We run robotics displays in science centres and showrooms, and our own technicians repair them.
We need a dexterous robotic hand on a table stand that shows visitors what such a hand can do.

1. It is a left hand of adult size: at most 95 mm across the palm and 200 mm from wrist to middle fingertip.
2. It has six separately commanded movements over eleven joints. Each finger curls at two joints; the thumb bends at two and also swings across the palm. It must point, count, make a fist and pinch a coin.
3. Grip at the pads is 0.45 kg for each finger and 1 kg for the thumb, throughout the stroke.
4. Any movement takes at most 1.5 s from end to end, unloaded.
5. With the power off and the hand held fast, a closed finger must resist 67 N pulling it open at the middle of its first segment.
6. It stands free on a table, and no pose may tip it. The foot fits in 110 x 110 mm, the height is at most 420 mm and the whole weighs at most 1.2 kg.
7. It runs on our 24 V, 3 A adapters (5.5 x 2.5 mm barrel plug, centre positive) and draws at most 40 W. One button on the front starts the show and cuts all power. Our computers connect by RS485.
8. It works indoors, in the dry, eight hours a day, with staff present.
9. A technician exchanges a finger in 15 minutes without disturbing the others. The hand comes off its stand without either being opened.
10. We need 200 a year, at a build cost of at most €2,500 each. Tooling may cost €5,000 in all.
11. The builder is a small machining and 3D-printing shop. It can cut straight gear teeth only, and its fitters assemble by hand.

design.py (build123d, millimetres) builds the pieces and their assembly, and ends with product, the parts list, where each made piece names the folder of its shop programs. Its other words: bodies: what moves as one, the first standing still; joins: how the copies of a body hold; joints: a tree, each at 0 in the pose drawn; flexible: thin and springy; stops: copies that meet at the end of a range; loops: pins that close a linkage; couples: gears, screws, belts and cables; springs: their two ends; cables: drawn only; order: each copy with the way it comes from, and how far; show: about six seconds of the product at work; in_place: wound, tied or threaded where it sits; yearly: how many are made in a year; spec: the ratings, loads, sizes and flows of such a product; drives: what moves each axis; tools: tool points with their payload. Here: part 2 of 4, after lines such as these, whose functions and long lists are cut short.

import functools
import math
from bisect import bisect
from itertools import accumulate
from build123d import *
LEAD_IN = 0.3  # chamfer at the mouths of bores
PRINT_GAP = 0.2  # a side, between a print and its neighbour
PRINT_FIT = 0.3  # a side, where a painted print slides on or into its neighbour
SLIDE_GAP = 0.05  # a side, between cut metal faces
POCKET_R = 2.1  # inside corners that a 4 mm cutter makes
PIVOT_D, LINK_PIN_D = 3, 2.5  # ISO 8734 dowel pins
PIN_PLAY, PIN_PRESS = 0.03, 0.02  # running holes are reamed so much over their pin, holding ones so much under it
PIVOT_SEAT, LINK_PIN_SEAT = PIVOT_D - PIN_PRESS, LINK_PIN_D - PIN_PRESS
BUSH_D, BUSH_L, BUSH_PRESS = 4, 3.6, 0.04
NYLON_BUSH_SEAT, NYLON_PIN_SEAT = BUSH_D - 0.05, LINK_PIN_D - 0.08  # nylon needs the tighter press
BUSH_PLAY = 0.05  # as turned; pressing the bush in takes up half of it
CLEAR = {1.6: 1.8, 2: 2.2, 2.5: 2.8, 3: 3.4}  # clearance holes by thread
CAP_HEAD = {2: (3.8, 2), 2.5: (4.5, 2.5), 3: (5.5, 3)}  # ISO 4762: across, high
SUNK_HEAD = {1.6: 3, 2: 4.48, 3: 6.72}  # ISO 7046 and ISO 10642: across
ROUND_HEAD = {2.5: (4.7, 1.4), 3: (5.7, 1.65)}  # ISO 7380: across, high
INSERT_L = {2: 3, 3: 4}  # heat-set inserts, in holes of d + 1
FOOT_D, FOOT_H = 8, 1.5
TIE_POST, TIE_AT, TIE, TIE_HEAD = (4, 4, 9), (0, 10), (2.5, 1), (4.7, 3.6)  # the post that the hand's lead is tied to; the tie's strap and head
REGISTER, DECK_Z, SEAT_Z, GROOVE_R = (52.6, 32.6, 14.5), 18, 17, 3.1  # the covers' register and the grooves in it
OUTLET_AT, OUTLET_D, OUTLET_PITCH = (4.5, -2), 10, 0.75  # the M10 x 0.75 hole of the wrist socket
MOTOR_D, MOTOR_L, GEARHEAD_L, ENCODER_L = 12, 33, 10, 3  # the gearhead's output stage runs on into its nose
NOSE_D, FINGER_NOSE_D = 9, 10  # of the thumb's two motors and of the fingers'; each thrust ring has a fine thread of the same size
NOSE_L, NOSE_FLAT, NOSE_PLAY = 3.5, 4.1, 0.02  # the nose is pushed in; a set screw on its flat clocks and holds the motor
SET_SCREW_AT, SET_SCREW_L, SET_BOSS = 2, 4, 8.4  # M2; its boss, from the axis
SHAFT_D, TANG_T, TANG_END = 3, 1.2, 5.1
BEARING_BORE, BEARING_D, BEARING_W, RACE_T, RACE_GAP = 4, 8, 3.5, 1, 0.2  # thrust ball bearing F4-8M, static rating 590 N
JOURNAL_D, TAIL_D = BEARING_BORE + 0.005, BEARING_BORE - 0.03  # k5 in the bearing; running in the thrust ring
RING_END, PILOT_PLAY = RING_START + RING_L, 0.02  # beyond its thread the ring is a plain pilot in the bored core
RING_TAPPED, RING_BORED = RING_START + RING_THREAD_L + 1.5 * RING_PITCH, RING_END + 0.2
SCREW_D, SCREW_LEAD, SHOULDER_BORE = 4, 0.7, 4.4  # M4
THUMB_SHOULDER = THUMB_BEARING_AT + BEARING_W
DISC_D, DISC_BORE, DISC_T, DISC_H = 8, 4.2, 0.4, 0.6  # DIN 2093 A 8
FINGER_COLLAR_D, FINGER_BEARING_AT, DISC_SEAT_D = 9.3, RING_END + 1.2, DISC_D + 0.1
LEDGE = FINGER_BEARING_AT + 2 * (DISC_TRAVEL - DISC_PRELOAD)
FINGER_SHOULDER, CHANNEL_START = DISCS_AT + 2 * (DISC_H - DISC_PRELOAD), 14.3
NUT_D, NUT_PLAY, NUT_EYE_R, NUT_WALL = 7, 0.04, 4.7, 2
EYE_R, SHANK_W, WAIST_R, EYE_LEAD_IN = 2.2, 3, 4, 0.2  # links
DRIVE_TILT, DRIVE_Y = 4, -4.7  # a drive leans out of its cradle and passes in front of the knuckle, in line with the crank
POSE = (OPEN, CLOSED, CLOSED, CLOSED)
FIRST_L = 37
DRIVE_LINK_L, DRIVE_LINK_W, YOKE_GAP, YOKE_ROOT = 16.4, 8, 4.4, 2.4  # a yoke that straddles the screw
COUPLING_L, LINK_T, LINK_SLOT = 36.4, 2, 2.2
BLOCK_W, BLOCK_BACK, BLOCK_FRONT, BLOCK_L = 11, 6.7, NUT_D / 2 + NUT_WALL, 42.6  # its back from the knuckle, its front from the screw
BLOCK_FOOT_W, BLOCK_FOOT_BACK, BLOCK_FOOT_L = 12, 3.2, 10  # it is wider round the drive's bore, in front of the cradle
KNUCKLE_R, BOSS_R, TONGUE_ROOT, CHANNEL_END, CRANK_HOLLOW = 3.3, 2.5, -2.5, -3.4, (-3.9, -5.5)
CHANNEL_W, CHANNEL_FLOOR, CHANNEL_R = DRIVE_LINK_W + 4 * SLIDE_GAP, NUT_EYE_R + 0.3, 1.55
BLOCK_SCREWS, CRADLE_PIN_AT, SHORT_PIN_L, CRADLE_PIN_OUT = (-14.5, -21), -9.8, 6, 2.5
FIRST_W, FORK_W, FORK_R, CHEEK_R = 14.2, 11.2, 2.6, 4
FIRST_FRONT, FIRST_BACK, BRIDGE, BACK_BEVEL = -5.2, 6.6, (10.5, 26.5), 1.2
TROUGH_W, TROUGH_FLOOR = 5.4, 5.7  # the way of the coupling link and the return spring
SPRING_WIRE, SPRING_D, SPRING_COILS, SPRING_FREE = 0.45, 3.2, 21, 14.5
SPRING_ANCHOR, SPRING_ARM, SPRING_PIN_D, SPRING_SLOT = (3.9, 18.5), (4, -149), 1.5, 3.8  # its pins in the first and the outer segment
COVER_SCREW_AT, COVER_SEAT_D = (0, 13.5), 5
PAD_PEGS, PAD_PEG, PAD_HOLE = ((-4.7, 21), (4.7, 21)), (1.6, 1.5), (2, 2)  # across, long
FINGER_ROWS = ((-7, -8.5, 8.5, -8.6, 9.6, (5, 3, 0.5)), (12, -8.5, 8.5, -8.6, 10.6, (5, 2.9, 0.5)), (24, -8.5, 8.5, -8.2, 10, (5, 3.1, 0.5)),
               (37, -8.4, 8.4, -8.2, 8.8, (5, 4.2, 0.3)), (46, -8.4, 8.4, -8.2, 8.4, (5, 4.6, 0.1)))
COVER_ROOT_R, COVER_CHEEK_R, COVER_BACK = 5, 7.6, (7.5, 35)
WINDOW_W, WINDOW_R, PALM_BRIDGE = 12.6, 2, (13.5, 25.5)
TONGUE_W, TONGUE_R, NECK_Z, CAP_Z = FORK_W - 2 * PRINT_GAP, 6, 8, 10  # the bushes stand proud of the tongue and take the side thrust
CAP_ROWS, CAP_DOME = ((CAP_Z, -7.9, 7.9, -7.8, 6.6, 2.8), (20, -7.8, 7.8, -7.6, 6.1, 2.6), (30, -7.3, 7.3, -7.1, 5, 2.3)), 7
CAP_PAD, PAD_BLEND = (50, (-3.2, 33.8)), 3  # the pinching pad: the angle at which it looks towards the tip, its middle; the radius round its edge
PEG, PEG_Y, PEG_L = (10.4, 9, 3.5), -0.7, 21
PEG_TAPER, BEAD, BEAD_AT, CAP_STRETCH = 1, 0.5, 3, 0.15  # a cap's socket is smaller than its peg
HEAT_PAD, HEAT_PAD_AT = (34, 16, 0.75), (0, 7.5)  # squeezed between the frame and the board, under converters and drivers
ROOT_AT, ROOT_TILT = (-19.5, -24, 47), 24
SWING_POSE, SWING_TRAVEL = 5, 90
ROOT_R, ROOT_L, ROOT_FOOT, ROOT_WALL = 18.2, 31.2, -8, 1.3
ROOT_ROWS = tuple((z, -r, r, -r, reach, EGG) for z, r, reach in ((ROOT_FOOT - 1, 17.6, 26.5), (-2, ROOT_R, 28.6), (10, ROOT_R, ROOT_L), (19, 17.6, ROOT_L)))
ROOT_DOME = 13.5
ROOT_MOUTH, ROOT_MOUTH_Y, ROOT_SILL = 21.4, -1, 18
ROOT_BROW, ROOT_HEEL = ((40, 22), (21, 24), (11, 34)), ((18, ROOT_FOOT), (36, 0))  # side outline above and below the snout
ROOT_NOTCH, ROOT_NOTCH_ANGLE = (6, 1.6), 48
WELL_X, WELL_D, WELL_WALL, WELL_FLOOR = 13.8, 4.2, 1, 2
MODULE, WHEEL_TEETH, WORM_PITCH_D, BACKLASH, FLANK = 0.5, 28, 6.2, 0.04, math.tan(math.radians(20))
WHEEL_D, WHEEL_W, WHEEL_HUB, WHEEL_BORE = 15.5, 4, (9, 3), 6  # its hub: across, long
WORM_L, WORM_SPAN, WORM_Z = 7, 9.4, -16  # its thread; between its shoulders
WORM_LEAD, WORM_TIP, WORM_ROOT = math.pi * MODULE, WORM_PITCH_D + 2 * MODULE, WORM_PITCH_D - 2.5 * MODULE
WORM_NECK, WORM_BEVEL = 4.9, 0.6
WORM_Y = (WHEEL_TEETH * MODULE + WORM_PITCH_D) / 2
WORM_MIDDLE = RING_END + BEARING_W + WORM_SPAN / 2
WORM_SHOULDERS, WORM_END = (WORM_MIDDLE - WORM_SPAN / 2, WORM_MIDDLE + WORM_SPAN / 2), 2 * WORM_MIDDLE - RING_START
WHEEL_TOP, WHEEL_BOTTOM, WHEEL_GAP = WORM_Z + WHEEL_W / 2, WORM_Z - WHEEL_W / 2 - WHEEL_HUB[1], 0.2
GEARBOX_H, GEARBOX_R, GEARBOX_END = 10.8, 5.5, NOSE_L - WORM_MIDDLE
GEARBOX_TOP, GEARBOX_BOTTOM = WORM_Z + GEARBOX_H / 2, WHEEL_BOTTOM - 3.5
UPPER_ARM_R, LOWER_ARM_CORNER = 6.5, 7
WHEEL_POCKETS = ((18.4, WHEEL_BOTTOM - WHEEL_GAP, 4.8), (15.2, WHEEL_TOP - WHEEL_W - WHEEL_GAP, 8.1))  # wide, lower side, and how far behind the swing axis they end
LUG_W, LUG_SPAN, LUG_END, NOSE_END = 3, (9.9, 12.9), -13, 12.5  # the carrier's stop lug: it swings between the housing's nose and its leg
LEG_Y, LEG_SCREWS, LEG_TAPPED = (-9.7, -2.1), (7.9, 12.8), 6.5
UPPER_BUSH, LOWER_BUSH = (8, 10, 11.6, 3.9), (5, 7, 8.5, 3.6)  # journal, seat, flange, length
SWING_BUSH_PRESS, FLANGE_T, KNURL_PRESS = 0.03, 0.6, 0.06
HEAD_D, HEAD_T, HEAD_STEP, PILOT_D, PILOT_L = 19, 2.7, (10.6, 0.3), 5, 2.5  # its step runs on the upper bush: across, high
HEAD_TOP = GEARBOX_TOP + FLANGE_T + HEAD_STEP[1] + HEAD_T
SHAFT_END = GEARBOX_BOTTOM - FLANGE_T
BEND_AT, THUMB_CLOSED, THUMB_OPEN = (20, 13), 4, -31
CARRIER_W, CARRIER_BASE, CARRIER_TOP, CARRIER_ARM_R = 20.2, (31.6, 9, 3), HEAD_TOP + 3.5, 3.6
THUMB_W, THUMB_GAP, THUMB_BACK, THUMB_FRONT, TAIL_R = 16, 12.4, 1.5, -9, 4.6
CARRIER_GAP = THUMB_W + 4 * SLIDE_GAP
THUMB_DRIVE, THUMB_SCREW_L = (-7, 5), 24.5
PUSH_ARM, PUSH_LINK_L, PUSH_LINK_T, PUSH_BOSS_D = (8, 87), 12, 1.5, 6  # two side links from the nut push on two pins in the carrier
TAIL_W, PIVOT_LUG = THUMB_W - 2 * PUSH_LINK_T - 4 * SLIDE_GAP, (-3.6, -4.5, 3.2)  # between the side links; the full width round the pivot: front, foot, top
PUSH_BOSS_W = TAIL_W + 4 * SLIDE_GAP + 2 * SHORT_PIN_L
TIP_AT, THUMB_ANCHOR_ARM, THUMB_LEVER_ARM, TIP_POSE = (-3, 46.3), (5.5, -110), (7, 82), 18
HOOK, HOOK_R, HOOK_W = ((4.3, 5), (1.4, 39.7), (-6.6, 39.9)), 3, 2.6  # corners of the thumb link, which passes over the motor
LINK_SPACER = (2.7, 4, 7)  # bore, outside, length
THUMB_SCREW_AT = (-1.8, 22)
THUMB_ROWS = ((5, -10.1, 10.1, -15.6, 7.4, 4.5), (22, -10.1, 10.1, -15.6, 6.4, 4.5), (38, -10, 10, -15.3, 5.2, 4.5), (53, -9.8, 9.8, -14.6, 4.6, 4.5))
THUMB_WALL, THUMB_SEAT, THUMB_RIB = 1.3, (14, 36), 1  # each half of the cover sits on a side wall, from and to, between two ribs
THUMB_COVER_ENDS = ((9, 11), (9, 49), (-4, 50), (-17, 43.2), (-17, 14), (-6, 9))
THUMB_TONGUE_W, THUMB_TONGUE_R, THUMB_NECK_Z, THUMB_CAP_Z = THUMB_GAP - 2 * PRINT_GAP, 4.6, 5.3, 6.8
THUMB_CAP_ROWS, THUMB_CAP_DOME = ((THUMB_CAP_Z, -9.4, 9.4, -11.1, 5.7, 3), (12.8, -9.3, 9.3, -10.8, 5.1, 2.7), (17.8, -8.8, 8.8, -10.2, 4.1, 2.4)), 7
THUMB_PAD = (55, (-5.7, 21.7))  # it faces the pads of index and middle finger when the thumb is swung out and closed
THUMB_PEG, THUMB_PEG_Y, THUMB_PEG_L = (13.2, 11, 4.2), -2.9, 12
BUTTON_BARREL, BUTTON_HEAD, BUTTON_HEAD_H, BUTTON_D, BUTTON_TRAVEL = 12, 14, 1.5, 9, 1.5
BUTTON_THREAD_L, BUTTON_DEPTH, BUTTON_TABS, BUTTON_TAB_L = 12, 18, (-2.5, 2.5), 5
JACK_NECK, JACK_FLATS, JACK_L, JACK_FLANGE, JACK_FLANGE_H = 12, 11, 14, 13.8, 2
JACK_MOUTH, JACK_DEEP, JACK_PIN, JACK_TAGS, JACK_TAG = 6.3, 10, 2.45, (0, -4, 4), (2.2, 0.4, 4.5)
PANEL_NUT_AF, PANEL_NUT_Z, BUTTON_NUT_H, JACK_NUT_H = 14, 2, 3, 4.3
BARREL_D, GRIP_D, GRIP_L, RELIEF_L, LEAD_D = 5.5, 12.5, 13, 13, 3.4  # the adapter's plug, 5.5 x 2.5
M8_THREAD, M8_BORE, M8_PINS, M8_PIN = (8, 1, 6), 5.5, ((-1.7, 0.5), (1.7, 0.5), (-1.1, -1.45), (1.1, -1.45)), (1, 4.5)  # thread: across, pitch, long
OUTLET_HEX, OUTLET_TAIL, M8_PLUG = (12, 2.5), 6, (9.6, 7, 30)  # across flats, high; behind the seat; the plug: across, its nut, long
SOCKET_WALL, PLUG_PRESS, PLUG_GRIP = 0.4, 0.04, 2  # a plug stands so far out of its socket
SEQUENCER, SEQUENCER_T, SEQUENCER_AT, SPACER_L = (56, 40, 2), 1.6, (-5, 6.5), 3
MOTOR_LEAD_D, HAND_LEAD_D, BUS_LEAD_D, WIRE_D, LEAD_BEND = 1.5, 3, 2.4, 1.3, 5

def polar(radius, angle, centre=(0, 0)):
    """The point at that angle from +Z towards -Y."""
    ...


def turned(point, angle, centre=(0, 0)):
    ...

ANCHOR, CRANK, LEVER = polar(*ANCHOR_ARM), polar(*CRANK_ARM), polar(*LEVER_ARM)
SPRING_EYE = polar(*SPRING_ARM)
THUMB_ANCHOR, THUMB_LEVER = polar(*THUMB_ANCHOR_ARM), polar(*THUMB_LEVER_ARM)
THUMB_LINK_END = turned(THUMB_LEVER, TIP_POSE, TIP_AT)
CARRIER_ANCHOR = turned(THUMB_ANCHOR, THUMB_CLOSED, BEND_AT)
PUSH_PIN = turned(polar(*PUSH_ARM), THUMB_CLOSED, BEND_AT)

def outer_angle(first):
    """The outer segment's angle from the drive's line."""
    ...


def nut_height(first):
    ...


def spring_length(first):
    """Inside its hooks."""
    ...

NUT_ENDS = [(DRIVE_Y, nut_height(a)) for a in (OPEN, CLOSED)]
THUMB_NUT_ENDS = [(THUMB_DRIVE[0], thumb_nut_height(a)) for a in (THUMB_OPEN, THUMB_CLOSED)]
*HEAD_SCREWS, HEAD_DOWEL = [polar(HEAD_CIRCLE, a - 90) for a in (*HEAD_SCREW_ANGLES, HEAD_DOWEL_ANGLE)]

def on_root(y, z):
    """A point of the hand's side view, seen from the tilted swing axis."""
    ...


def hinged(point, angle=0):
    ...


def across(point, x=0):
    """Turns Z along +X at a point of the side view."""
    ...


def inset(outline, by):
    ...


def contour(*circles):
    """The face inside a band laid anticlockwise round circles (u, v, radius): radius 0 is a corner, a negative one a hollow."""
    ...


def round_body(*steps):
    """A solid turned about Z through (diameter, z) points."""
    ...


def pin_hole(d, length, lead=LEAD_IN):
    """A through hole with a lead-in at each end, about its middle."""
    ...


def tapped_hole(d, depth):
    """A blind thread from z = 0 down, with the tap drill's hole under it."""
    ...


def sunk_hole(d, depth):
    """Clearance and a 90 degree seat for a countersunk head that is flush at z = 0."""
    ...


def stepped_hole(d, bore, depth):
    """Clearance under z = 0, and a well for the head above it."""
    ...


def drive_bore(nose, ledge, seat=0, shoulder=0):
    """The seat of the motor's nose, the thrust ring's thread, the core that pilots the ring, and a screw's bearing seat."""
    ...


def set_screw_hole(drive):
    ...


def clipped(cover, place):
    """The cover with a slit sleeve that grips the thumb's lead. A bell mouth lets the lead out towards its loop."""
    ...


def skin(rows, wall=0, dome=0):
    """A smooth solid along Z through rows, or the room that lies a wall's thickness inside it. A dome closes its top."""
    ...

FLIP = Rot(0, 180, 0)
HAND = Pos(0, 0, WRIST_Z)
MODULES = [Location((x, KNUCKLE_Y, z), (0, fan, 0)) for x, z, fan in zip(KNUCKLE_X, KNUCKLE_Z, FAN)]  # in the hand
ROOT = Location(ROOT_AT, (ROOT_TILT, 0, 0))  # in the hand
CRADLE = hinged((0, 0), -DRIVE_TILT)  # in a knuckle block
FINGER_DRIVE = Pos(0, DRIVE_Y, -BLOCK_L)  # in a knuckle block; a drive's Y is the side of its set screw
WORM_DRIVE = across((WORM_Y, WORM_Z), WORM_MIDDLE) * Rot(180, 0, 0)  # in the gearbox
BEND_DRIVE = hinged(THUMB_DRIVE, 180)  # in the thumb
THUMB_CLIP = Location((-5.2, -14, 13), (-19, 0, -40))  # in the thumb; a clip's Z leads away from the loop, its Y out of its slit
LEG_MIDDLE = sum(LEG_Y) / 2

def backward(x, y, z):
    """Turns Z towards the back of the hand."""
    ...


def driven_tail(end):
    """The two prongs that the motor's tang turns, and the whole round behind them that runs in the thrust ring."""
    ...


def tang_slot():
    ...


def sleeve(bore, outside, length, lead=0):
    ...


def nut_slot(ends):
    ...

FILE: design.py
# ================================================================ finger
def make_knuckle_block():
    face, top, front = -BLOCK_L, NUT_ENDS[0][1] - 0.7, DRIVE_Y - BLOCK_FOOT_W / 2
    back = lambda z: (BLOCK_BACK + z * math.sin(math.radians(DRIVE_TILT))) / math.cos(math.radians(DRIVE_TILT))  # it lies on the cradle's floor
    with BuildPart() as block:
        with BuildSketch(Plane.YZ):
            add(contour((front, face + BLOCK_FOOT_L, 0), (front, face, 0), (back(face) - LEAD_IN, face, 0), (back(face + LEAD_IN), face + LEAD_IN, 0), (*turned((BLOCK_BACK + 4, -2), -DRIVE_TILT), -4),
                        (*ANCHOR, BOSS_R), (0, 0, KNUCKLE_R), (*CRANK_HOLLOW, -POCKET_R), (DRIVE_Y, top, BLOCK_FRONT)))
            add(nut_slot(NUT_ENDS), mode=Mode.SUBTRACT)
        extrude(amount=BLOCK_W / 2, both=True)
        with Locations((0, front, face)):
            Box(BLOCK_FOOT_W, BLOCK_FOOT_W / 2 + BLOCK_FOOT_BACK, BLOCK_FOOT_L, align=(Align.CENTER, Align.MIN, Align.MIN))
        with BuildSketch(Plane.XZ.offset(-DRIVE_Y - CHANNEL_FLOOR)):  # channel for the drive link
            with Locations((0, face + CHANNEL_START)):
                RectangleRounded(CHANNEL_W, CHANNEL_END - face - CHANNEL_START, CHANNEL_R, align=(Align.CENTER, Align.MIN))
        extrude(amount=MOTOR_D, mode=Mode.SUBTRACT)
        with Locations(FINGER_DRIVE):
            add(drive_bore(FINGER_NOSE_D, LEDGE, DISC_SEAT_D, FINGER_SHOULDER), mode=Mode.SUBTRACT)
            Cylinder(SHOULDER_BORE / 2, 2 * CHANNEL_START, mode=Mode.SUBTRACT)
        add(set_screw_hole(FINGER_DRIVE), mode=Mode.SUBTRACT)
        with Locations((0, 0, TONGUE_ROOT)):  # slot for the coupling link
            Box(LINK_SLOT, 2 * BLOCK_W, BLOCK_W, align=(Align.CENTER, Align.CENTER, Align.MIN), mode=Mode.SUBTRACT)
        for point, d in (((0, 0), BUSH_D), (ANCHOR, LINK_PIN_SEAT)):
            with Locations(across(point)):
                add(pin_hole(d, BLOCK_W), mode=Mode.SUBTRACT)
        with Locations(*[CRADLE * backward(0, BLOCK_BACK, z) for z in BLOCK_SCREWS]):
            Cylinder(2 / 2, 2 * BLOCK_BACK, mode=Mode.SUBTRACT)  # M2
        with Locations(CRADLE * backward(0, 0, CRADLE_PIN_AT)):
            add(pin_hole(LINK_PIN_SEAT, 2 * BLOCK_BACK), mode=Mode.SUBTRACT)
    return block.part


def back_bevels(wide, back):
    """The wedges along a first segment's two back edges, over which its cover is rounded."""
    with BuildPart() as wedges:
        with BuildSketch():
            Polygon((wide / 2 + 1, back - BACK_BEVEL - 1), (wide / 2 + 1, back + 1), (wide / 2 - BACK_BEVEL - 1, back + 1), align=None)
            mirror(about=Plane.YZ)
        extrude(amount=2 * FIRST_L, both=True)
    return wedges.part


def make_first_segment():
    low, high = BRIDGE
    with BuildPart() as first:
        with BuildSketch(Plane.YZ):
            add(contour((0, 0, KNUCKLE_R), (FIRST_BACK, 5.5, -3.3), (FIRST_BACK - 1, low, 1), (FIRST_BACK - 1, high, 1), (0, FIRST_L, CHEEK_R),
                        (FIRST_FRONT + 1, high, 1), (FIRST_FRONT - 4, low, -4), (*CRANK, BOSS_R)))
        extrude(amount=FIRST_W / 2, both=True)
        add(back_bevels(FIRST_W, FIRST_BACK), mode=Mode.SUBTRACT)
        with BuildSketch(Plane.XZ):  # a fork at each end
            with Locations((0, low - FIRST_L / 2), (0, high + FIRST_L / 2)):
                RectangleRounded(FORK_W, FIRST_L, FORK_R)
        extrude(amount=FIRST_W, both=True, mode=Mode.SUBTRACT)
        with Locations((0, TROUGH_FLOOR, FIRST_L / 2)):
            Box(TROUGH_W, FIRST_W, FIRST_L, align=(Align.CENTER, Align.MAX, Align.CENTER), mode=Mode.SUBTRACT)
        with Locations(across(SPRING_ANCHOR)):
            add(pin_hole(SPRING_PIN_D, FIRST_W), mode=Mode.SUBTRACT)
        for point, d in (((0, 0), PIVOT_SEAT), ((0, FIRST_L), PIVOT_SEAT), (CRANK, LINK_PIN_SEAT)):
            with Locations(across(point)):
                add(pin_hole(d, FIRST_W), mode=Mode.SUBTRACT)
        with Locations(across(COVER_SCREW_AT)):
            Hole(1.6 / 2)  # M1.6
        with BuildSketch(Plane.XZ.offset(-FIRST_FRONT)):
            with Locations(*PAD_PEGS):
                Circle(PAD_HOLE[0] / 2)
        extrude(amount=-PAD_HOLE[1], mode=Mode.SUBTRACT)
    return first.part


def cover_screws(rows, point):
    """The seats of a cover's two side screws, Z outward."""
    return [Location((side * (rows[1][2] - 0.1), *point), (0, 90 * side, 0)) for side in (-1, 1)]


def make_finger_cover():
    """A channel that goes on from the back, once the finger is pinned."""
    wide, front, back = FIRST_W + 2 * PRINT_FIT, FIRST_FRONT + PRINT_GAP, FIRST_BACK + PRINT_FIT
    with BuildPart() as room:  # for the first segment
        with BuildSketch(Plane.YZ):
            Polygon((front, -FIRST_L), (back, -FIRST_L), (back, BRIDGE[1]), (TONGUE_R + 0.3, BRIDGE[1] + 4), (TONGUE_R + 0.3, 1.5 * FIRST_L), (front, 1.5 * FIRST_L), align=None)
        extrude(amount=wide / 2, both=True)
        add(back_bevels(wide, back), mode=Mode.SUBTRACT)
        with BuildSketch(Plane.YZ.offset(FIRST_W / 2), Plane.YZ.offset(-wide / 2)):  # seats under the screws
            with Locations(COVER_SCREW_AT):
                Circle(COVER_SEAT_D / 2)
        extrude(amount=PRINT_FIT, mode=Mode.SUBTRACT)
    with BuildPart() as cover:
        add(skin(FINGER_ROWS))
        with BuildSketch(Plane.YZ):  # side outline: a tongue round the knuckle, a round cheek at the middle joint
            Polygon((front, 0), (3, 0), (3, COVER_BACK[0] - 1), (12, COVER_BACK[0]), (12, COVER_BACK[1]), (front, COVER_BACK[1]), align=None)
            add(contour((front + COVER_ROOT_R - 1, 0, COVER_ROOT_R - 1), (0, 0, COVER_ROOT_R - 1.5), (0, COVER_BACK[0], 3), (front + 1, COVER_BACK[0], 1)))
            with Locations((0, FIRST_L)):
                Circle(COVER_CHEEK_R)
            with Locations((front, FIRST_L)):
                Rectangle(FIRST_W, FIRST_L, align=(Align.MAX, Align.CENTER), mode=Mode.SUBTRACT)
        extrude(amount=FIRST_W, both=True, mode=Mode.INTERSECT)
        add(room.part, mode=Mode.SUBTRACT)
        with Locations((0, 0, COVER_BACK[1])):  # opening for the outer segment's knuckle
            Box(WINDOW_W, 2 * FIRST_W, FIRST_W, align=(Align.CENTER, Align.CENTER, Align.MIN), mode=Mode.SUBTRACT)
        with Locations(across((0, 0)), across((0, FIRST_L))):
            Hole(PIVOT_D / 2 + PRINT_GAP)
        with Locations(*cover_screws(FINGER_ROWS, COVER_SCREW_AT)):
            add(sunk_hole(1.6, 2), mode=Mode.SUBTRACT)
    return cover.part


def make_finger_pad():
    """The bridge between the two windows on the palm side."""
    with BuildPart() as pad:
        add(skin(FINGER_ROWS))
        with BuildSketch(Plane.YZ):
            Polygon((FIRST_FRONT, BRIDGE[0]), (FIRST_FRONT, PALM_BRIDGE[1] + 6), (-12, PALM_BRIDGE[1] + 2), (-12, PALM_BRIDGE[0]), align=None)
        extrude(amount=FIRST_W, both=True, mode=Mode.INTERSECT)
        with BuildSketch(Plane.XZ):
            with Locations((0, PALM_BRIDGE[0] - FIRST_L / 2), (0, PALM_BRIDGE[1] + FIRST_L / 2)):
                RectangleRounded(WINDOW_W, FIRST_L, WINDOW_R)
        extrude(amount=FIRST_W, mode=Mode.SUBTRACT)
        with BuildSketch(Plane.XZ.offset(-FIRST_FRONT)):
            with Locations(*PAD_PEGS):
                Circle(PAD_PEG[0] / 2)
        extrude(amount=-PAD_PEG[1])
    return pad.part


def cap_peg(outline, y, z, length):
    """The peg that a soft cap is stretched over, with the bead that holds it."""
    levels = ((0, 0), (BEAD_AT, 0), (BEAD_AT, -BEAD), (BEAD_AT + 1, -BEAD), (BEAD_AT + 2.5, 0), (length - 1, PEG_TAPER), (length, PEG_TAPER + 1))
    with BuildPart() as peg:
        for run in (levels[:2], levels[2:]):
            for rise, by in run:
                with BuildSketch(Plane((0, y, z + rise))):
                    RectangleRounded(*inset(outline, by))
            loft(ruled=True)
    return peg.part


def tip_core(rows, width, radius, neck, lever, peg, stock):
    """A fingertip without its cap: slotted tongue with the link's lever, flared neck, peg. As printed, its two seats are smaller by the stock."""
    z, x0, x1, y0, y1, _ = rows[0]
    front, back = min(lever[0] - BOSS_R, y0 + 1), min(radius, y1 - 0.6)
    with BuildPart() as core:
        with BuildSketch(Plane.YZ):
            add(contour((0, 0, radius), (back, neck, 0), (front, neck, 0), (front + BOSS_R, lever[1] - 0.5, BOSS_R)))
        extrude(amount=width / 2, both=True)
        with BuildSketch(Plane((0, (front + back) / 2, neck))):
            RectangleRounded(width, back - front, 1)
        with BuildSketch(Plane((0, (y0 + y1) / 2, z))):
            RectangleRounded(x1 - x0 - 0.6, y1 - y0 - 0.4, 5.4)
        loft()
        add(peg)
        with BuildSketch(Plane.YZ):  # slot for the link
            Polygon((-width, -width), (width, -width), (width, 2), (0, 3), (lever[0] + 3, lever[1] + BOSS_R), (-width, lever[1] + BOSS_R), align=None)
        extrude(amount=LINK_T / 2 + PRINT_GAP, both=True, mode=Mode.SUBTRACT)
        for point, d in (((0, 0), NYLON_BUSH_SEAT), (lever, NYLON_PIN_SEAT)):
            with Locations(across(point)):
                add(pin_hole(d - stock, width, LEAD_IN + stock / 2), mode=Mode.SUBTRACT)
    return core.part


def make_outer_segment(stock=0):
    with BuildPart() as outer:
        add(tip_core(CAP_ROWS, TONGUE_W, TONGUE_R, NECK_Z, LEVER, cap_peg(PEG, PEG_Y, CAP_Z, PEG_L), stock))
        with Locations((0, -BOSS_R, BOSS_R)):  # behind the link's lever the slot is wider, for the return spring
            Box(SPRING_SLOT, TONGUE_W, TONGUE_W, align=(Align.CENTER, Align.MIN, Align.MAX), mode=Mode.SUBTRACT)
        with Locations(across(SPRING_EYE)):
            Hole(SPRING_PIN_D / 2)
    return outer.part


def soft_cap(rows, dome, pad, peg):
    """A fingertip's silicone: a dome, with a flat pad for pinching that slopes up to its tip."""
    angle, middle = pad
    with BuildPart() as cap:
        add(skin(rows, dome=dome))
        split(bisect_by=Plane((0, *middle), z_dir=(0, *polar(1, 90 - angle))), keep=Keep.BOTTOM)
        fillet(cap.faces().filter_by(GeomType.PLANE).sort_by(SortBy.AREA)[-2].edges(), PAD_BLEND)
        add(peg, mode=Mode.SUBTRACT)
    return cap.part


def make_finger_cap():
    return soft_cap(CAP_ROWS, CAP_DOME, CAP_PAD, cap_peg(inset(PEG, CAP_STRETCH), PEG_Y, CAP_Z, PEG_L))


def make_return_spring(first):
    """As it is stretched at that angle of the knuckle."""
    return sleeve(SPRING_D - 2 * SPRING_WIRE, SPRING_D, spring_length(first))


def eye(point, d, thickness):
    return Pos(*point, thickness / 2) * pin_hole(d, thickness, EYE_LEAD_IN)


def make_coupling_link():
    """Lies flat: its eyes on the X axis, the first at the origin."""
    with BuildPart() as link:
        with BuildSketch() as outline:
            Rectangle(COUPLING_L, SHANK_W, align=(Align.MIN, Align.CENTER))
            with Locations((0, 0), (COUPLING_L, 0)):
                Circle(EYE_R)
            fillet([v for v in outline.vertices() if abs(v.Y) > 1], 2.5)
        extrude(amount=LINK_T)
        add([eye((x, 0), LINK_PIN_D + PIN_PLAY, LINK_T) for x in (0, COUPLING_L)], mode=Mode.SUBTRACT)
    return link.part


def nut_link(length, thickness):
    """Lies flat: the nut's eye at the origin, the pin's on the X axis."""
    waist = math.sqrt((NUT_EYE_R + WAIST_R) ** 2 - (EYE_R + WAIST_R) ** 2) + 0.1
    with BuildPart() as link:
        with BuildSketch():
            add(contour((0, 0, NUT_EYE_R), (waist, -EYE_R - WAIST_R, -WAIST_R), (length, 0, EYE_R), (waist, EYE_R + WAIST_R, -WAIST_R)))
        extrude(amount=thickness)
        add([eye((0, 0), NUT_D, thickness), eye((length, 0), LINK_PIN_D + PIN_PLAY, thickness)], mode=Mode.SUBTRACT)
    return link.part


def make_drive_link():
    with BuildPart() as link:
        add(nut_link(DRIVE_LINK_L, DRIVE_LINK_W))
        with Locations((DRIVE_LINK_L - YOKE_ROOT, 0, DRIVE_LINK_W / 2)):  # the screw's way
            Box(2 * DRIVE_LINK_L, 2 * NUT_D, YOKE_GAP, align=(Align.MAX, Align.CENTER, Align.CENTER), mode=Mode.SUBTRACT)
    return link.part


# ================================================================ thumb swing
def make_swing_housing():
    front, back, stop = WORM_Y - GEARBOX_R, WORM_Y + GEARBOX_R, LUG_W / 2
    arm, upper_seat, lower_seat = GEARBOX_TOP - WHEEL_TOP - WHEEL_GAP, UPPER_BUSH[1], LOWER_BUSH[1]
    heel, toe = on_root(LEG_Y[1], SEAT_Z), on_root(LEG_Y[0], SEAT_Z)
    above = lambda point, y: (y, point[1] + (y - point[0]) / math.tan(math.radians(ROOT_TILT)))  # plumb above a point of the foot
    with BuildPart() as housing:
        with Locations((GEARBOX_END, WORM_Y, WORM_Z)):  # round the worm
            Box(WORM_MIDDLE - GEARBOX_END, back - front, GEARBOX_H, align=(Align.MIN, Align.CENTER, Align.CENTER))
        with BuildSketch(Plane.YZ.offset(GEARBOX_R)):  # the leg stands upright on the wrist ring; its front is one stop of the swing
            Polygon((stop, GEARBOX_TOP), above(toe, stop), toe, heel, above(heel, back), (back, GEARBOX_TOP), align=None)
        extrude(amount=WORM_MIDDLE - GEARBOX_R)
        with Locations((0, front, GEARBOX_TOP)):  # two arms for the swing shaft's bushes
            Box(2 * UPPER_ARM_R, front + UPPER_ARM_R, arm, align=(Align.CENTER, Align.MAX, Align.MAX))
        with BuildSketch(Plane.XY.offset(GEARBOX_BOTTOM)) as lower:
            with Locations((-UPPER_ARM_R, -GEARBOX_R)):
                Rectangle(UPPER_ARM_R + GEARBOX_R, back + GEARBOX_R, align=Align.MIN)
            fillet(lower.vertices().group_by(Axis.X)[0].sort_by(Axis.Y)[0], LOWER_ARM_CORNER)
        extrude(amount=WORM_Z - GEARBOX_BOTTOM)
        with BuildSketch(Plane.YZ):  # room for the fingers' motors
            Polygon(heel, (back, heel[1]), above(heel, back), align=None)
        extrude(amount=WORM_MIDDLE, both=True, mode=Mode.SUBTRACT)
        with Locations((-UPPER_ARM_R, -NOSE_END, GEARBOX_TOP)):  # the nose is the other stop
            Box(UPPER_ARM_R - stop, NOSE_END, arm, align=(Align.MIN, Align.MIN, Align.MAX))
        for wide, low, end in WHEEL_POCKETS:
            with BuildSketch(Plane.XZ.offset(-end)):
                with Locations((0, low)):
                    RectangleRounded(wide, WHEEL_TOP + WHEEL_GAP - low, POCKET_R, align=(Align.CENTER, Align.MIN))
            extrude(amount=end + NOSE_END, mode=Mode.SUBTRACT)
        with Locations(WORM_DRIVE, WORM_DRIVE * Pos(0, 0, 2 * WORM_MIDDLE) * FLIP):  # one bore pilots both rings; the thrust bearings centre themselves in it
            add(drive_bore(NOSE_D, WORM_MIDDLE), mode=Mode.SUBTRACT)
        with Locations(WORM_DRIVE * Pos(0, 0, 2 * WORM_MIDDLE - NOSE_L) * FLIP):
            add(round_body((NOSE_D + 2 * LEAD_IN, 0), (NOSE_D, LEAD_IN)), mode=Mode.SUBTRACT)
        add(set_screw_hole(WORM_DRIVE), mode=Mode.SUBTRACT)
        add(round_body((lower_seat + 2 * LEAD_IN, GEARBOX_BOTTOM), (lower_seat, GEARBOX_BOTTOM + LEAD_IN), (lower_seat, WORM_Z), (upper_seat - 1, WORM_Z), (upper_seat - 1, WHEEL_TOP),
                       (upper_seat, WHEEL_TOP), (upper_seat, GEARBOX_TOP - LEAD_IN), (upper_seat + 2 * LEAD_IN, GEARBOX_TOP)), mode=Mode.SUBTRACT)
        with Locations(*[Location((x, *on_root(LEG_MIDDLE, SEAT_Z)), (180 - ROOT_TILT, 0, 0)) for x in LEG_SCREWS]):
            add(tapped_hole(2.5, LEG_TAPPED), mode=Mode.SUBTRACT)
    return housing.part


def make_worm():
    tip, root = WORM_TIP, WORM_ROOT
    start, end, (near, far) = WORM_MIDDLE - WORM_L / 2, WORM_MIDDLE + WORM_L / 2, WORM_SHOULDERS
    half = lambda d: WORM_LEAD / 4 + (d - WORM_PITCH_D) / 2 * FLANK  # half the groove's width
    with BuildPart() as groove:
        with BuildSketch(Plane.XZ):
            Polygon((root / 2, -half(root)), (tip / 2 + 0.1, -half(tip + 0.2)), (tip / 2 + 0.1, half(tip + 0.2)), (root / 2, half(root)), align=None)
        sweep(path=Edge.make_helix(WORM_LEAD, WORM_LEAD, WORM_PITCH_D / 2), is_frenet=True)
    with BuildPart() as worm:
        add(round_body(*driven_tail(near - BEARING_W), (JOURNAL_D, near - BEARING_W + LEAD_IN), (JOURNAL_D, near), (WORM_NECK, near), (WORM_NECK, start), (tip, start + WORM_BEVEL),
                       (tip, end - WORM_BEVEL), (WORM_NECK, end), (WORM_NECK, far), (JOURNAL_D, far), (JOURNAL_D, far + BEARING_W - LEAD_IN), (TAIL_D, far + BEARING_W),
                       (TAIL_D, WORM_END - LEAD_IN), (BEARING_BORE - 2 * LEAD_IN, WORM_END)))
        for turn in range(-4, 3):
            add(Pos(0, 0, WORM_MIDDLE + (turn + 0.5) * WORM_LEAD) * groove.part, mode=Mode.SUBTRACT)
        add(tang_slot(), mode=Mode.SUBTRACT)
    return worm.part


def wheel_gap(z):
    """A tooth gap in the plane z off the wheel's middle, about the Y axis: what the worm's thread sweeps out of that plane as the two turn."""
    pitch, hob = WHEEL_TEETH * MODULE / 2, WORM_TIP / 2 + MODULE / 4
    floor, mouth = WORM_Y - math.sqrt(hob**2 - z**2), pitch + 1.2 * MODULE
    thread = lambda y, side: side * (WORM_LEAD / 4 + BACKLASH / 2 - (math.hypot(WORM_Y - y, z) - WORM_PITCH_D / 2) * FLANK) - MODULE / 2 * math.atan2(z, WORM_Y - y)
    rolled = lambda x, y, side: Vector(x, y, z).rotate(Axis.Z, math.degrees((x - thread(y, side)) / pitch))
    touched = lambda y, side: rolled((pitch - y) * 0.002 / (thread(y + 0.001, side) - thread(y - 0.001, side)), y, side)  # where the flank's normal meets the pitch point
    left, right = ([rolled(0, floor, side), *(touched(floor + (mouth - floor) * k / 3, side) for k in (1, 2, 3))] for side in (-1, 1))
    return Wire([Edge.make_line(left[0], right[0]), Edge.make_spline(right), Edge.make_line(right[-1], left[-1]), Edge.make_spline(left[::-1])])

def make_worm_wheel():
    """Throated, so that it meets its worm along lines: 335 MPa at rated torque and 425 at peak, where its bronze bears 520 (ISO 14521)."""
    hub_d, hub_l = WHEEL_HUB
    gap = Solid.make_loft([wheel_gap((WHEEL_W / 2 + SLIDE_GAP) * k / 3) for k in range(-3, 4)])
    with BuildPart() as wheel:
        Cylinder(WHEEL_D / 2, WHEEL_W)
        Torus(WORM_Y, WORM_PITCH_D / 2 - MODULE, mode=Mode.SUBTRACT)
        with PolarLocations(0, WHEEL_TEETH):
            add(gap, mode=Mode.SUBTRACT)
        with Locations((0, 0, -WHEEL_W / 2)):
            Cylinder(hub_d / 2, hub_l, align=(Align.CENTER, Align.CENTER, Align.MAX))
        with Locations((0, 0, -hub_l / 2)):
            add(pin_hole(WHEEL_BORE, WHEEL_W + hub_l), mode=Mode.SUBTRACT)
    return wheel.part


def make_swing_shaft():
    """Both journals are whole rounds. The wheel is pressed on the knurl between them, up to the shoulder, and leaves the shaft 0.1 of end float in the upper bush."""
    upper, lower, seat, pilot = UPPER_BUSH[0], LOWER_BUSH[0], WHEEL_BORE + KNURL_PRESS, PILOT_D - PILOT_PLAY
    (step_d, step), under, top = HEAD_STEP, HEAD_TOP - HEAD_T, HEAD_TOP + PILOT_L
    with BuildPart() as shaft:
        add(round_body((lower - 2 * LEAD_IN, SHAFT_END), (lower, SHAFT_END + LEAD_IN), (lower, WHEEL_BOTTOM), (seat, WHEEL_BOTTOM + 1), (seat, WHEEL_TOP),
                       (upper - 2 * EYE_LEAD_IN, WHEEL_TOP), (upper, WHEEL_TOP + EYE_LEAD_IN), (upper, under - step), (step_d, under - step), (step_d, under),
                       (HEAD_D, under), (HEAD_D, HEAD_TOP), (pilot, HEAD_TOP), (pilot, top - LEAD_IN), (pilot - 2 * LEAD_IN, top)))
        with Locations(*[(x, y, HEAD_TOP) for x, y in HEAD_SCREWS]):
            Hole(2.5 / 2, HEAD_T)  # M2.5
        with Locations((*HEAD_DOWEL, HEAD_TOP)):
            Hole(LINK_PIN_SEAT / 2, HEAD_T)
    return shaft.part


def flanged_bush(journal, seat, flange, length):
    outside = seat + SWING_BUSH_PRESS
    with BuildPart() as bush:
        add(round_body((flange, 0), (flange, FLANGE_T), (outside, FLANGE_T), (outside, length - EYE_LEAD_IN), (outside - 2 * EYE_LEAD_IN, length)))
        with Locations((0, 0, length / 2)):
            add(pin_hole(journal + BUSH_PLAY, length, EYE_LEAD_IN), mode=Mode.SUBTRACT)
    return bush.part


def make_swing_bush():
    return flanged_bush(*LOWER_BUSH)


def make_head_bush():
    return flanged_bush(*UPPER_BUSH)


def carrier_plan():
    """The carrier's base: a bar for the root cover's screws, with a round front that covers the shaft's head."""
    wide, deep, r = CARRIER_BASE
    x, y = wide / 2 - r, deep / 2 - r
    return contour((x, y, r), (-x, y, r), (-x, -y, r), (0, 0, HEAD_D / 2), (x, -y, r))


def make_thumb_carrier():
    back, front, thick = CARRIER_BASE[1] / 2, -HEAD_D / 2, CARRIER_TOP - HEAD_TOP
    with BuildPart() as carrier:
        with BuildSketch(Plane.YZ):  # the two arms
            add(contour((front, HEAD_TOP, 0), (back, HEAD_TOP, 0), (*CARRIER_ANCHOR, BOSS_R), (*BEND_AT, CARRIER_ARM_R), (*PUSH_PIN, CARRIER_ARM_R), (front, CARRIER_TOP, 0)))
        extrude(amount=CARRIER_W / 2, both=True)
        with Locations(across(PUSH_PIN)):
            Cylinder(PUSH_BOSS_D / 2, PUSH_BOSS_W)
        Box(CARRIER_GAP, 2 * ROOT_L, 2 * ROOT_L, mode=Mode.SUBTRACT)
        with BuildSketch(Plane.XY.offset(HEAD_TOP)):  # their feet end with the base
            Rectangle(CARRIER_W, HEAD_D, align=(Align.CENTER, Align.MAX))
            add(carrier_plan(), mode=Mode.SUBTRACT)
        extrude(amount=ROOT_L, mode=Mode.SUBTRACT)
        with BuildSketch(Plane.XY.offset(HEAD_TOP)):
            add(carrier_plan())
            with Locations((-WELL_X, 0), (WELL_X, 0)):
                Circle(2 / 2, mode=Mode.SUBTRACT)  # M2
            with Locations(*HEAD_SCREWS):
                Circle(CLEAR[2.5] / 2, mode=Mode.SUBTRACT)
        extrude(amount=thick)
        for point, d in (((0, 0), PILOT_D), (HEAD_DOWEL, LINK_PIN_D + PIN_PLAY)):
            with Locations((*point, HEAD_TOP)):
                add(round_body((d + 2 * LEAD_IN, 0), (d, LEAD_IN), (d, thick)), mode=Mode.SUBTRACT)
        with Locations((-LUG_SPAN[0], 0, HEAD_TOP)):
            Box(LUG_SPAN[1] - LUG_SPAN[0], LUG_W, HEAD_TOP - LUG_END, align=(Align.MAX, Align.CENTER, Align.MAX))
        for point, d, length in ((BEND_AT, PIVOT_SEAT, CARRIER_W), (CARRIER_ANCHOR, LINK_PIN_SEAT, CARRIER_W), (PUSH_PIN, LINK_PIN_SEAT, PUSH_BOSS_W)):
            with Locations(across(point)):
                add(pin_hole(d, length), mode=Mode.SUBTRACT)
    return carrier.part


def make_root_cover():
    with BuildPart() as room:
        add(skin(ROOT_ROWS, ROOT_WALL, ROOT_DOME))
        with BuildSketch(Plane.XY.offset(CARRIER_TOP)):  # screw wells that stand on the carrier
            with Locations((-WELL_X, 0), (WELL_X, 0)):
                Circle(WELL_D / 2 + WELL_WALL + 0.2)
        extrude(amount=2 * ROOT_L, mode=Mode.SUBTRACT)
    with BuildPart() as cover:
        add(skin(ROOT_ROWS, 0, ROOT_DOME))
        with BuildSketch(Plane.YZ):
            Polygon((-ROOT_L, ROOT_FOOT), *ROOT_HEEL, *ROOT_BROW, (-ROOT_L, ROOT_BROW[-1][1]), align=None)
        extrude(amount=ROOT_L, both=True, mode=Mode.INTERSECT)
        add(room.part, mode=Mode.SUBTRACT)
        with BuildSketch(Plane.XY.offset(ROOT_SILL)):  # the thumb's mouth
            with Locations((0, ROOT_MOUTH_Y + ROOT_L)):
                RectangleRounded(ROOT_MOUTH, 2 * ROOT_L, 5)
        extrude(amount=ROOT_L, mode=Mode.SUBTRACT)
        with Locations(*[(x, 0, CARRIER_TOP + WELL_FLOOR) for x in (-WELL_X, WELL_X)]):
            add(stepped_hole(2, WELL_D, WELL_FLOOR), mode=Mode.SUBTRACT)
        with Locations(Location((0, 0, ROOT_FOOT), (0, 0, ROOT_NOTCH_ANGLE))):  # notch in the rim, to prise the cover off
            Box(ROOT_NOTCH[0], ROOT_L, 2 * ROOT_NOTCH[1], align=(Align.CENTER, Align.MIN, Align.CENTER), mode=Mode.SUBTRACT)
    return cover.part


# ================================================================ thumb
def push_link_room():
    """Where the thumb's tail is narrower: all that lies below and in front of the pivot's lug."""
    front, foot, top = PIVOT_LUG
    return contour((-ROOT_L, -ROOT_L, 0), (ROOT_L, -ROOT_L, 0), (ROOT_L, foot, 0), (front + 2, foot + 2, -2), (front - POCKET_R, top - POCKET_R, POCKET_R), (-ROOT_L, top, 0))


def make_thumb_segment():
    y, face = THUMB_DRIVE
    with BuildPart() as segment:
        with BuildSketch(Plane.YZ):
            add(contour((*THUMB_NUT_ENDS[0], TAIL_R), (3.5, -7, -4), (0, 0, KNUCKLE_R - 0.2), (THUMB_BACK + 4, 6.5, -4), (THUMB_BACK - 2, TIP_AT[1] - 4, 2), (*TIP_AT, CHEEK_R),
                        (THUMB_FRONT + 2, TIP_AT[1] - 8, 2), (THUMB_FRONT - 4, face + 7, -4), (y - SET_BOSS, face, 0), (y - SET_BOSS, face - 2 * SET_SCREW_AT, 0),
                        (y - BLOCK_FRONT - 4, -4.5, -4), (*THUMB_NUT_ENDS[1], BLOCK_FRONT)))
            add(nut_slot(THUMB_NUT_ENDS), mode=Mode.SUBTRACT)
        extrude(amount=THUMB_W / 2, both=True)
        with BuildSketch(Plane.YZ.offset(TAIL_W / 2), Plane.YZ.offset(-THUMB_W / 2)):
            add(push_link_room())
        extrude(amount=(THUMB_W - TAIL_W) / 2, mode=Mode.SUBTRACT)
        with BuildSketch(Plane.XZ):  # the motor lies between two side walls
            with Locations((0, face + TIP_AT[1])):
                RectangleRounded(THUMB_GAP, 2 * TIP_AT[1], FORK_R)
        extrude(amount=THUMB_W, both=True, mode=Mode.SUBTRACT)
        with Locations(BEND_DRIVE):
            Cylinder(MOTOR_D / 2 + 0.1, MOTOR_D, align=(Align.CENTER, Align.CENTER, Align.MAX), mode=Mode.SUBTRACT)
            add(drive_bore(NOSE_D, RING_BORED, BEARING_D, THUMB_SHOULDER), mode=Mode.SUBTRACT)
            Cylinder(SHOULDER_BORE / 2, 2 * ROOT_L, mode=Mode.SUBTRACT)
        add(set_screw_hole(BEND_DRIVE), mode=Mode.SUBTRACT)
        for point, d in (((0, 0), BUSH_D), (TIP_AT, PIVOT_SEAT)):
            with Locations(across(point)):
                add(pin_hole(d, THUMB_W), mode=Mode.SUBTRACT)
        with Locations(across(THUMB_SCREW_AT)):
            Hole(1.6 / 2)  # M1.6
    return segment.part


def make_push_link():
    return nut_link(PUSH_LINK_L, PUSH_LINK_T)


def make_thumb_link():
    """Lies flat, X and Y being the thumb's Y and Z."""
    with BuildPart() as link:
        with BuildSketch() as outline:
            with BuildLine(mode=Mode.PRIVATE) as spine:
                FilletPolyline(THUMB_ANCHOR, *HOOK, THUMB_LINK_END, radius=HOOK_R)
            add(Face(spine.wire().offset_2d(HOOK_W / 2)))
            with Locations(THUMB_ANCHOR, THUMB_LINK_END):
                Circle(EYE_R)
        extrude(amount=LINK_T)
        add([eye(point, LINK_PIN_D + PIN_PLAY, LINK_T) for point in (THUMB_ANCHOR, THUMB_LINK_END)], mode=Mode.SUBTRACT)
    return link.part


def thumb_cover_half():
    """The half on the -X side. The halves go on from the sides, once the thumb is pinned."""
    start, end = THUMB_SEAT
    middle, wall = ((THUMB_BACK + THUMB_FRONT) / 2, (start + end) / 2), THUMB_BACK - THUMB_FRONT + 2 * PRINT_FIT
    with BuildPart() as room:
        add(skin(THUMB_ROWS, THUMB_WALL))
        for x, wide in ((THUMB_W / 2 - THUMB_RIB, wall + 2 * THUMB_RIB), (THUMB_W / 2, wall)):  # seat and ribs
            with BuildSketch(Plane.YZ.offset(-x)):
                with Locations(middle):
                    Rectangle(wide, end - start)
                    if wide > wall:
                        Rectangle(wall, end - start, mode=Mode.SUBTRACT)
            extrude(amount=-THUMB_W, mode=Mode.SUBTRACT)
    with BuildPart() as cover:
        add(skin(THUMB_ROWS))
        with BuildSketch(Plane.YZ.offset(-PRINT_GAP / 2)):
            Polygon(*THUMB_COVER_ENDS, align=None)
        extrude(amount=-THUMB_W, mode=Mode.INTERSECT)
        add(room.part, mode=Mode.SUBTRACT)
        with Locations(cover_screws(THUMB_ROWS, THUMB_SCREW_AT)[0]):
            add(sunk_hole(1.6, 2.5), mode=Mode.SUBTRACT)
    return cover.part


def make_thumb_cover():
    return clipped(thumb_cover_half(), THUMB_CLIP)


def make_thumb_inner_cover():
    return mirror(thumb_cover_half(), about=Plane.YZ)


def make_thumb_tip(stock=0):
    return tip_core(THUMB_CAP_ROWS, THUMB_TONGUE_W, THUMB_TONGUE_R, THUMB_NECK_Z, THUMB_LEVER, cap_peg(THUMB_PEG, THUMB_PEG_Y, THUMB_CAP_Z, THUMB_PEG_L), stock)


def make_thumb_cap():
    return soft_cap(THUMB_CAP_ROWS, THUMB_CAP_DOME, THUMB_PAD, cap_peg(inset(THUMB_PEG, CAP_STRETCH), THUMB_PEG_Y, THUMB_CAP_Z, THUMB_PEG_L))


# ================================================================ bought pieces
def hex_socket(d, top):
    with BuildSketch(Plane.XY.offset(top)) as outline:
        RegularPolygon(0.38 * d, 6, major_radius=False)
    return Solid.extrude(outline.sketch.face(), (0, 0, -0.5 * d))


def make_cap_screw(d, length):
    head, high = CAP_HEAD[d]
    with BuildPart() as screw:
        add(round_body((0.76 * d, -length), (d, 0.12 * d - length), (d, 0), (head, 0), (head, 0.9 * high), (head - 0.2 * high, high)))
        add(hex_socket(d, high), mode=Mode.SUBTRACT)
    return screw.part


def make_sunk_screw(d, length):
    head = SUNK_HEAD[d]
    with BuildPart() as screw:
        add(round_body((0.8 * d, -length), (d, 0.1 * d - length), (d, (d - head) / 2), (head, 0)))
        add(hex_socket(0.8 * d, 0), mode=Mode.SUBTRACT)
    return screw.part


def make_round_screw(d, length):
    head, high = ROUND_HEAD[d]
    with BuildPart() as screw:
        add(round_body((0.76 * d, -length), (d, 0.12 * d - length), (d, 0), (head, 0), (head, 0.15 * high), (0.9 * head, 0.4 * high), (0.7 * head, 0.75 * high), (0.45 * head, high)))
        add(hex_socket(0.8 * d, high), mode=Mode.SUBTRACT)
    return screw.part


def make_set_screw():
    with BuildPart() as screw:
        add(round_body((1.5, -SET_SCREW_L), (2, 0.25 - SET_SCREW_L), (2, 0)))
        add(hex_socket(1.2, 0), mode=Mode.SUBTRACT)
    return screw.part


def make_insert(d):
    with BuildPart() as insert:
        Cylinder((d + 1) / 2, INSERT_L[d], align=(Align.CENTER, Align.CENTER, Align.MAX))
        Hole(d / 2)
    return insert.part


def make_disc_spring():
    """Unloaded; its outer edge stands on z = 0."""
    with BuildPart() as disc:
        with BuildSketch(Plane.XZ) as cone:
            Polygon((DISC_D / 2, 0), (DISC_D / 2, DISC_T), (DISC_BORE / 2, DISC_H), (DISC_BORE / 2, DISC_H - DISC_T), align=None)
            fillet(cone.vertices(), DISC_T / 8)
        revolve(axis=Axis.Z)
    return disc.part


def make_spacer():
    return sleeve(3.2, 6, SPACER_L)


def make_link_spacer():
    return sleeve(*LINK_SPACER)


def make_heat_pad():
    with BuildPart() as pad:
        Box(*HEAT_PAD, align=(Align.CENTER, Align.CENTER, Align.MIN))
    return pad.part


def make_cable_tie():
    """Drawn tight round its post and the lead in front of it."""
    (wide, deep, _), (high, strap) = TIE_POST, TIE
    with BuildPart() as tie:
        with BuildSketch():
            for grow, mode in ((strap, Mode.ADD), (0, Mode.SUBTRACT)):
                corners = [(sx * wide / 2, sy * deep / 2, grow) for sx, sy in ((1, -1), (1, 1), (-1, 1), (-1, -1))]
                add(contour((0, -(deep + HAND_LEAD_D) / 2, HAND_LEAD_D / 2 + grow), *corners), mode=mode)
        extrude(amount=high)
        with Locations((0, deep / 2 + strap / 2, high / 2)):
            Box(*TIE_HEAD, TIE_HEAD[0], align=(Align.CENTER, Align.MIN, Align.CENTER))
    return tie.part


def make_foot():
    return round_body((FOOT_D - 1.3, -FOOT_H), (FOOT_D, 0))


def make_dowel(d, length):
    return round_body((0.85 * d, 0), (d, LEAD_IN), (d, length - LEAD_IN), (0.85 * d, length))


def make_shaft_race():
    with BuildPart() as race:
        add(sleeve(BEARING_BORE, BEARING_D - RACE_GAP, RACE_T))
        chamfer([face.inner_wires()[0].edge() for face in race.faces().filter_by(Axis.Z)], LEAD_IN / 2)
    return race.part


def make_housing_race():
    with BuildPart() as race:
        with Locations((0, 0, BEARING_W - RACE_T)):
            add(sleeve(BEARING_BORE + RACE_GAP, BEARING_D, RACE_T, LEAD_IN / 2))
        with Locations((0, 0, RACE_T)):
            add(sleeve(BEARING_BORE + 3 * RACE_GAP, BEARING_D - 3 * RACE_GAP, BEARING_W - 2 * RACE_T))
    return race.part


def make_motor_case(nose_d):
    """Nose with its flat, planetary gearhead, coreless motor and encoder cap."""
    waist, cap, nose = MOTOR_D - 0.4, ENCODER_L - MOTOR_L, nose_d - NOSE_PLAY
    with BuildPart() as case:
        add(round_body((waist, -MOTOR_L), (MOTOR_D, LEAD_IN - MOTOR_L), (MOTOR_D, cap - LEAD_IN), (waist, cap), (MOTOR_D, cap + LEAD_IN), (MOTOR_D, -GEARHEAD_L - LEAD_IN),
                       (waist, -GEARHEAD_L), (MOTOR_D, LEAD_IN - GEARHEAD_L), (MOTOR_D, 0), (nose, 0), (nose, NOSE_L - LEAD_IN), (nose - 2 * LEAD_IN, NOSE_L)))
        with Locations((0, NOSE_FLAT, 0)):
            Box(nose_d, nose_d, NOSE_L, align=(Align.CENTER, Align.MIN, Align.MIN), mode=Mode.SUBTRACT)
        with Locations((0, 0, NOSE_L)):
            Hole(SHAFT_D / 2 + PIN_PLAY, 2 * NOSE_L + SLIDE_GAP)
    return case.part


def make_motor_shaft():
    half = (TANG_T - SLIDE_GAP) / 2
    with BuildPart() as shaft:
        add(round_body((SHAFT_D, -NOSE_L), (SHAFT_D, TANG_END)))
        with BuildSketch(Plane.YZ):  # the tang, with a lead-in
            Polygon((half, NOSE_L), (SHAFT_D, NOSE_L), (SHAFT_D, TANG_END), (half - EYE_LEAD_IN, TANG_END), (half, TANG_END - EYE_LEAD_IN), align=None)
            mirror(about=Plane.YZ)
        extrude(amount=SHAFT_D, both=True, mode=Mode.SUBTRACT)
    return shaft.part


def make_wrist_socket():
    """From its seat: the thread in the deck behind it; hexagon, coupling thread and pins in front."""
    (across_flats, high), (thread, _, long), (pin, pin_l) = OUTLET_HEX, M8_THREAD, M8_PIN
    with BuildPart() as socket:
        add(round_body((OUTLET_D - 1, -OUTLET_TAIL), (OUTLET_D, 0.5 - OUTLET_TAIL), (OUTLET_D, 0), (thread, 0), (thread, high + long - 0.5), (thread - 1, high + long)))
        with BuildSketch():
            RegularPolygon(across_flats / 2, 6, major_radius=False)
        extrude(amount=high)
        with BuildSketch(Plane.XY.offset(high)):
            Circle(M8_BORE / 2)
        extrude(amount=long, mode=Mode.SUBTRACT)
        with Locations(*[(x, y, high) for x, y in M8_PINS]):
            Cylinder(pin / 2, pin_l, align=(Align.CENTER, Align.CENTER, Align.MIN))
    return socket.part


def make_wrist_plug():
    """From the floor of its socket: contact carrier, coupling nut, moulded grip."""
    (d, nut, long), (thread, _, deep), (pin, pin_l) = M8_PLUG, M8_THREAD, M8_PIN
    with BuildPart() as plug:
        add(round_body((M8_BORE - 0.2, 0), (M8_BORE - 0.2, deep), (thread, deep), (thread, 1), (d, 1), (d, 1 + nut), (d - 1, 1 + nut), (d - 1, long - 8), (HAND_LEAD_D + 2, long)))
        with Locations(*M8_PINS):
            Cylinder(pin / 2, 2 * pin_l + 1, mode=Mode.SUBTRACT)
    return plug.part


def make_button_body():
    with BuildPart() as body:
        add(round_body((BUTTON_BARREL - 2, -BUTTON_DEPTH), (BUTTON_BARREL - 2, -BUTTON_THREAD_L), (BUTTON_BARREL, -BUTTON_THREAD_L), (BUTTON_BARREL, 0), (BUTTON_HEAD, 0),
                       (BUTTON_HEAD, BUTTON_HEAD_H - 0.8), (BUTTON_HEAD - 1.6, BUTTON_HEAD_H)))
        with Locations(*[(x, 0, -BUTTON_DEPTH - BUTTON_TAB_L / 2) for x in BUTTON_TABS]):
            Box(0.5, 2.2, BUTTON_TAB_L)
        with Locations((0, 0, BUTTON_HEAD_H)):
            Hole(BUTTON_D / 2 + 0.1, 2.6 + BUTTON_TRAVEL)
    return body.part


def make_button():
    return round_body((BUTTON_D, BUTTON_HEAD_H - 2.5), (BUTTON_D, BUTTON_HEAD_H), (BUTTON_D - 0.5, BUTTON_HEAD_H + 0.3))


def make_panel_nut(high, play, turn):
    with BuildPart() as nut:
        with BuildSketch(Plane.XY.offset(-PANEL_NUT_Z)):
            RegularPolygon(PANEL_NUT_AF / 2, 6, major_radius=False, rotation=turn)
            Circle(BUTTON_BARREL / 2 + play, mode=Mode.SUBTRACT)
        extrude(amount=-high)
    return nut.part


def make_jack_body():
    with BuildPart() as body:
        Cylinder(JACK_NECK / 2, JACK_L, align=(Align.CENTER, Align.CENTER, Align.MAX))
        Box(JACK_NECK, JACK_FLATS, 2 * JACK_L, mode=Mode.INTERSECT)
        add(round_body((JACK_FLANGE, 0), (JACK_FLANGE, JACK_FLANGE_H - 0.5), (JACK_FLANGE - 1, JACK_FLANGE_H)))
        with Locations((0, 0, JACK_FLANGE_H)):
            Hole(JACK_MOUTH / 2, JACK_DEEP)
    return body.part


def make_jack_contacts():
    with BuildPart() as contacts:
        add(round_body((JACK_PIN, JACK_FLANGE_H - JACK_DEEP), (JACK_PIN, JACK_FLANGE_H - 1.7), (JACK_PIN - 1.4, JACK_FLANGE_H - 1)))
        with Locations(*[(0, y, -JACK_L - JACK_TAG[2] / 2) for y in JACK_TAGS]):
            Box(*JACK_TAG)
    return contacts.part


def make_supply_plug():
    """From the socket's mouth: barrel inward; grip and ribbed strain relief outward."""
    ribs = [(GRIP_D - 4.5 - 3 * k / RELIEF_L - (k % 2) * 0.8, GRIP_L + k + end) for k in range(RELIEF_L) for end in (0, 1)]
    with BuildPart() as plug:
        add(round_body((BARREL_D, 0.5 - JACK_DEEP), (BARREL_D, 0), (GRIP_D - 1, 0), (GRIP_D, 0.5), (GRIP_D, GRIP_L - 2), (GRIP_D - 2.5, GRIP_L), *ribs))
        add(round_body((JACK_PIN, -JACK_DEEP), (JACK_PIN, -0.5)), mode=Mode.SUBTRACT)
    return plug.part


def plug_outline(wide, deep):
    """A plug's cross-section, with the rib that lets it in one way only."""
    with BuildSketch() as outline:
        Rectangle(wide - 2 * SOCKET_WALL, deep - 2 * SOCKET_WALL)
        with Locations((wide / 4, deep / 2 - SOCKET_WALL)):
            Rectangle(SOCKET_WALL * 2, SOCKET_WALL)
    return outline.sketch


def make_socket(wide, deep, long):
    """A board connector's housing; its mouth is at z = 0."""
    with BuildPart() as socket:
        Box(wide, deep, long, align=(Align.CENTER, Align.CENTER, Align.MAX))
        extrude(plug_outline(wide, deep), amount=-0.7 * long, mode=Mode.SUBTRACT)
    return socket.part


def make_plug(wide, deep, long):
    with BuildPart() as plug:
        Box(wide - SOCKET_WALL, deep - SOCKET_WALL, PLUG_GRIP, align=(Align.CENTER, Align.CENTER, Align.MIN))
        extrude(plug_outline(wide + PLUG_PRESS, deep + PLUG_PRESS), amount=SLIDE_GAP - 0.7 * long)
    return plug.part


def laid(start, end, thickness, x=0):
    """Lays a flat link between two points of the side view."""
    return Plane((x - thickness / 2, *start), x_dir=(0, end[0] - start[0], end[1] - start[1]), z_dir=(1, 0, 0)).location


def pinned(frames, point, length):
    return [frame * across(point, -length / 2) for frame in frames]


def bushed(frames, width):
    return [frame * Location((side * width / 2, 0, 0), (0, -90 * side, 0)) for frame in frames for side in (-1, 1)]


def raised(frames, z):
    return [frame * Pos(0, 0, z) for frame in frames]


CRADLES = [HAND * module for module in MODULES]
BLOCKS = [place * CRADLE.inverse() for place in CRADLES]
FIRSTS = [block * hinged((0, 0), a) for block, a in zip(BLOCKS, POSE)]
OUTERS = [block * hinged(polar(FIRST_L, a), outer_angle(a)) for block, a in zip(BLOCKS, POSE)]
COUPLINGS = [block * laid(ANCHOR, turned(LEVER, outer_angle(a), polar(FIRST_L, a)), LINK_T) for block, a in zip(BLOCKS, POSE)]
RODS = [block * laid((DRIVE_Y, nut_height(a)), turned(CRANK, a), DRIVE_LINK_W) for block, a in zip(BLOCKS, POSE)]
GEARBOX = HAND * ROOT
CARRIER = GEARBOX * Rot(0, 0, 90 + SWING_POSE)
THUMB = CARRIER * hinged(BEND_AT, THUMB_CLOSED)
TIP = THUMB * hinged(TIP_AT, TIP_POSE)
NUTS = [*(block * across((DRIVE_Y, nut_height(a))) for block, a in zip(BLOCKS, POSE)), THUMB * across(THUMB_NUT_ENDS[1])]
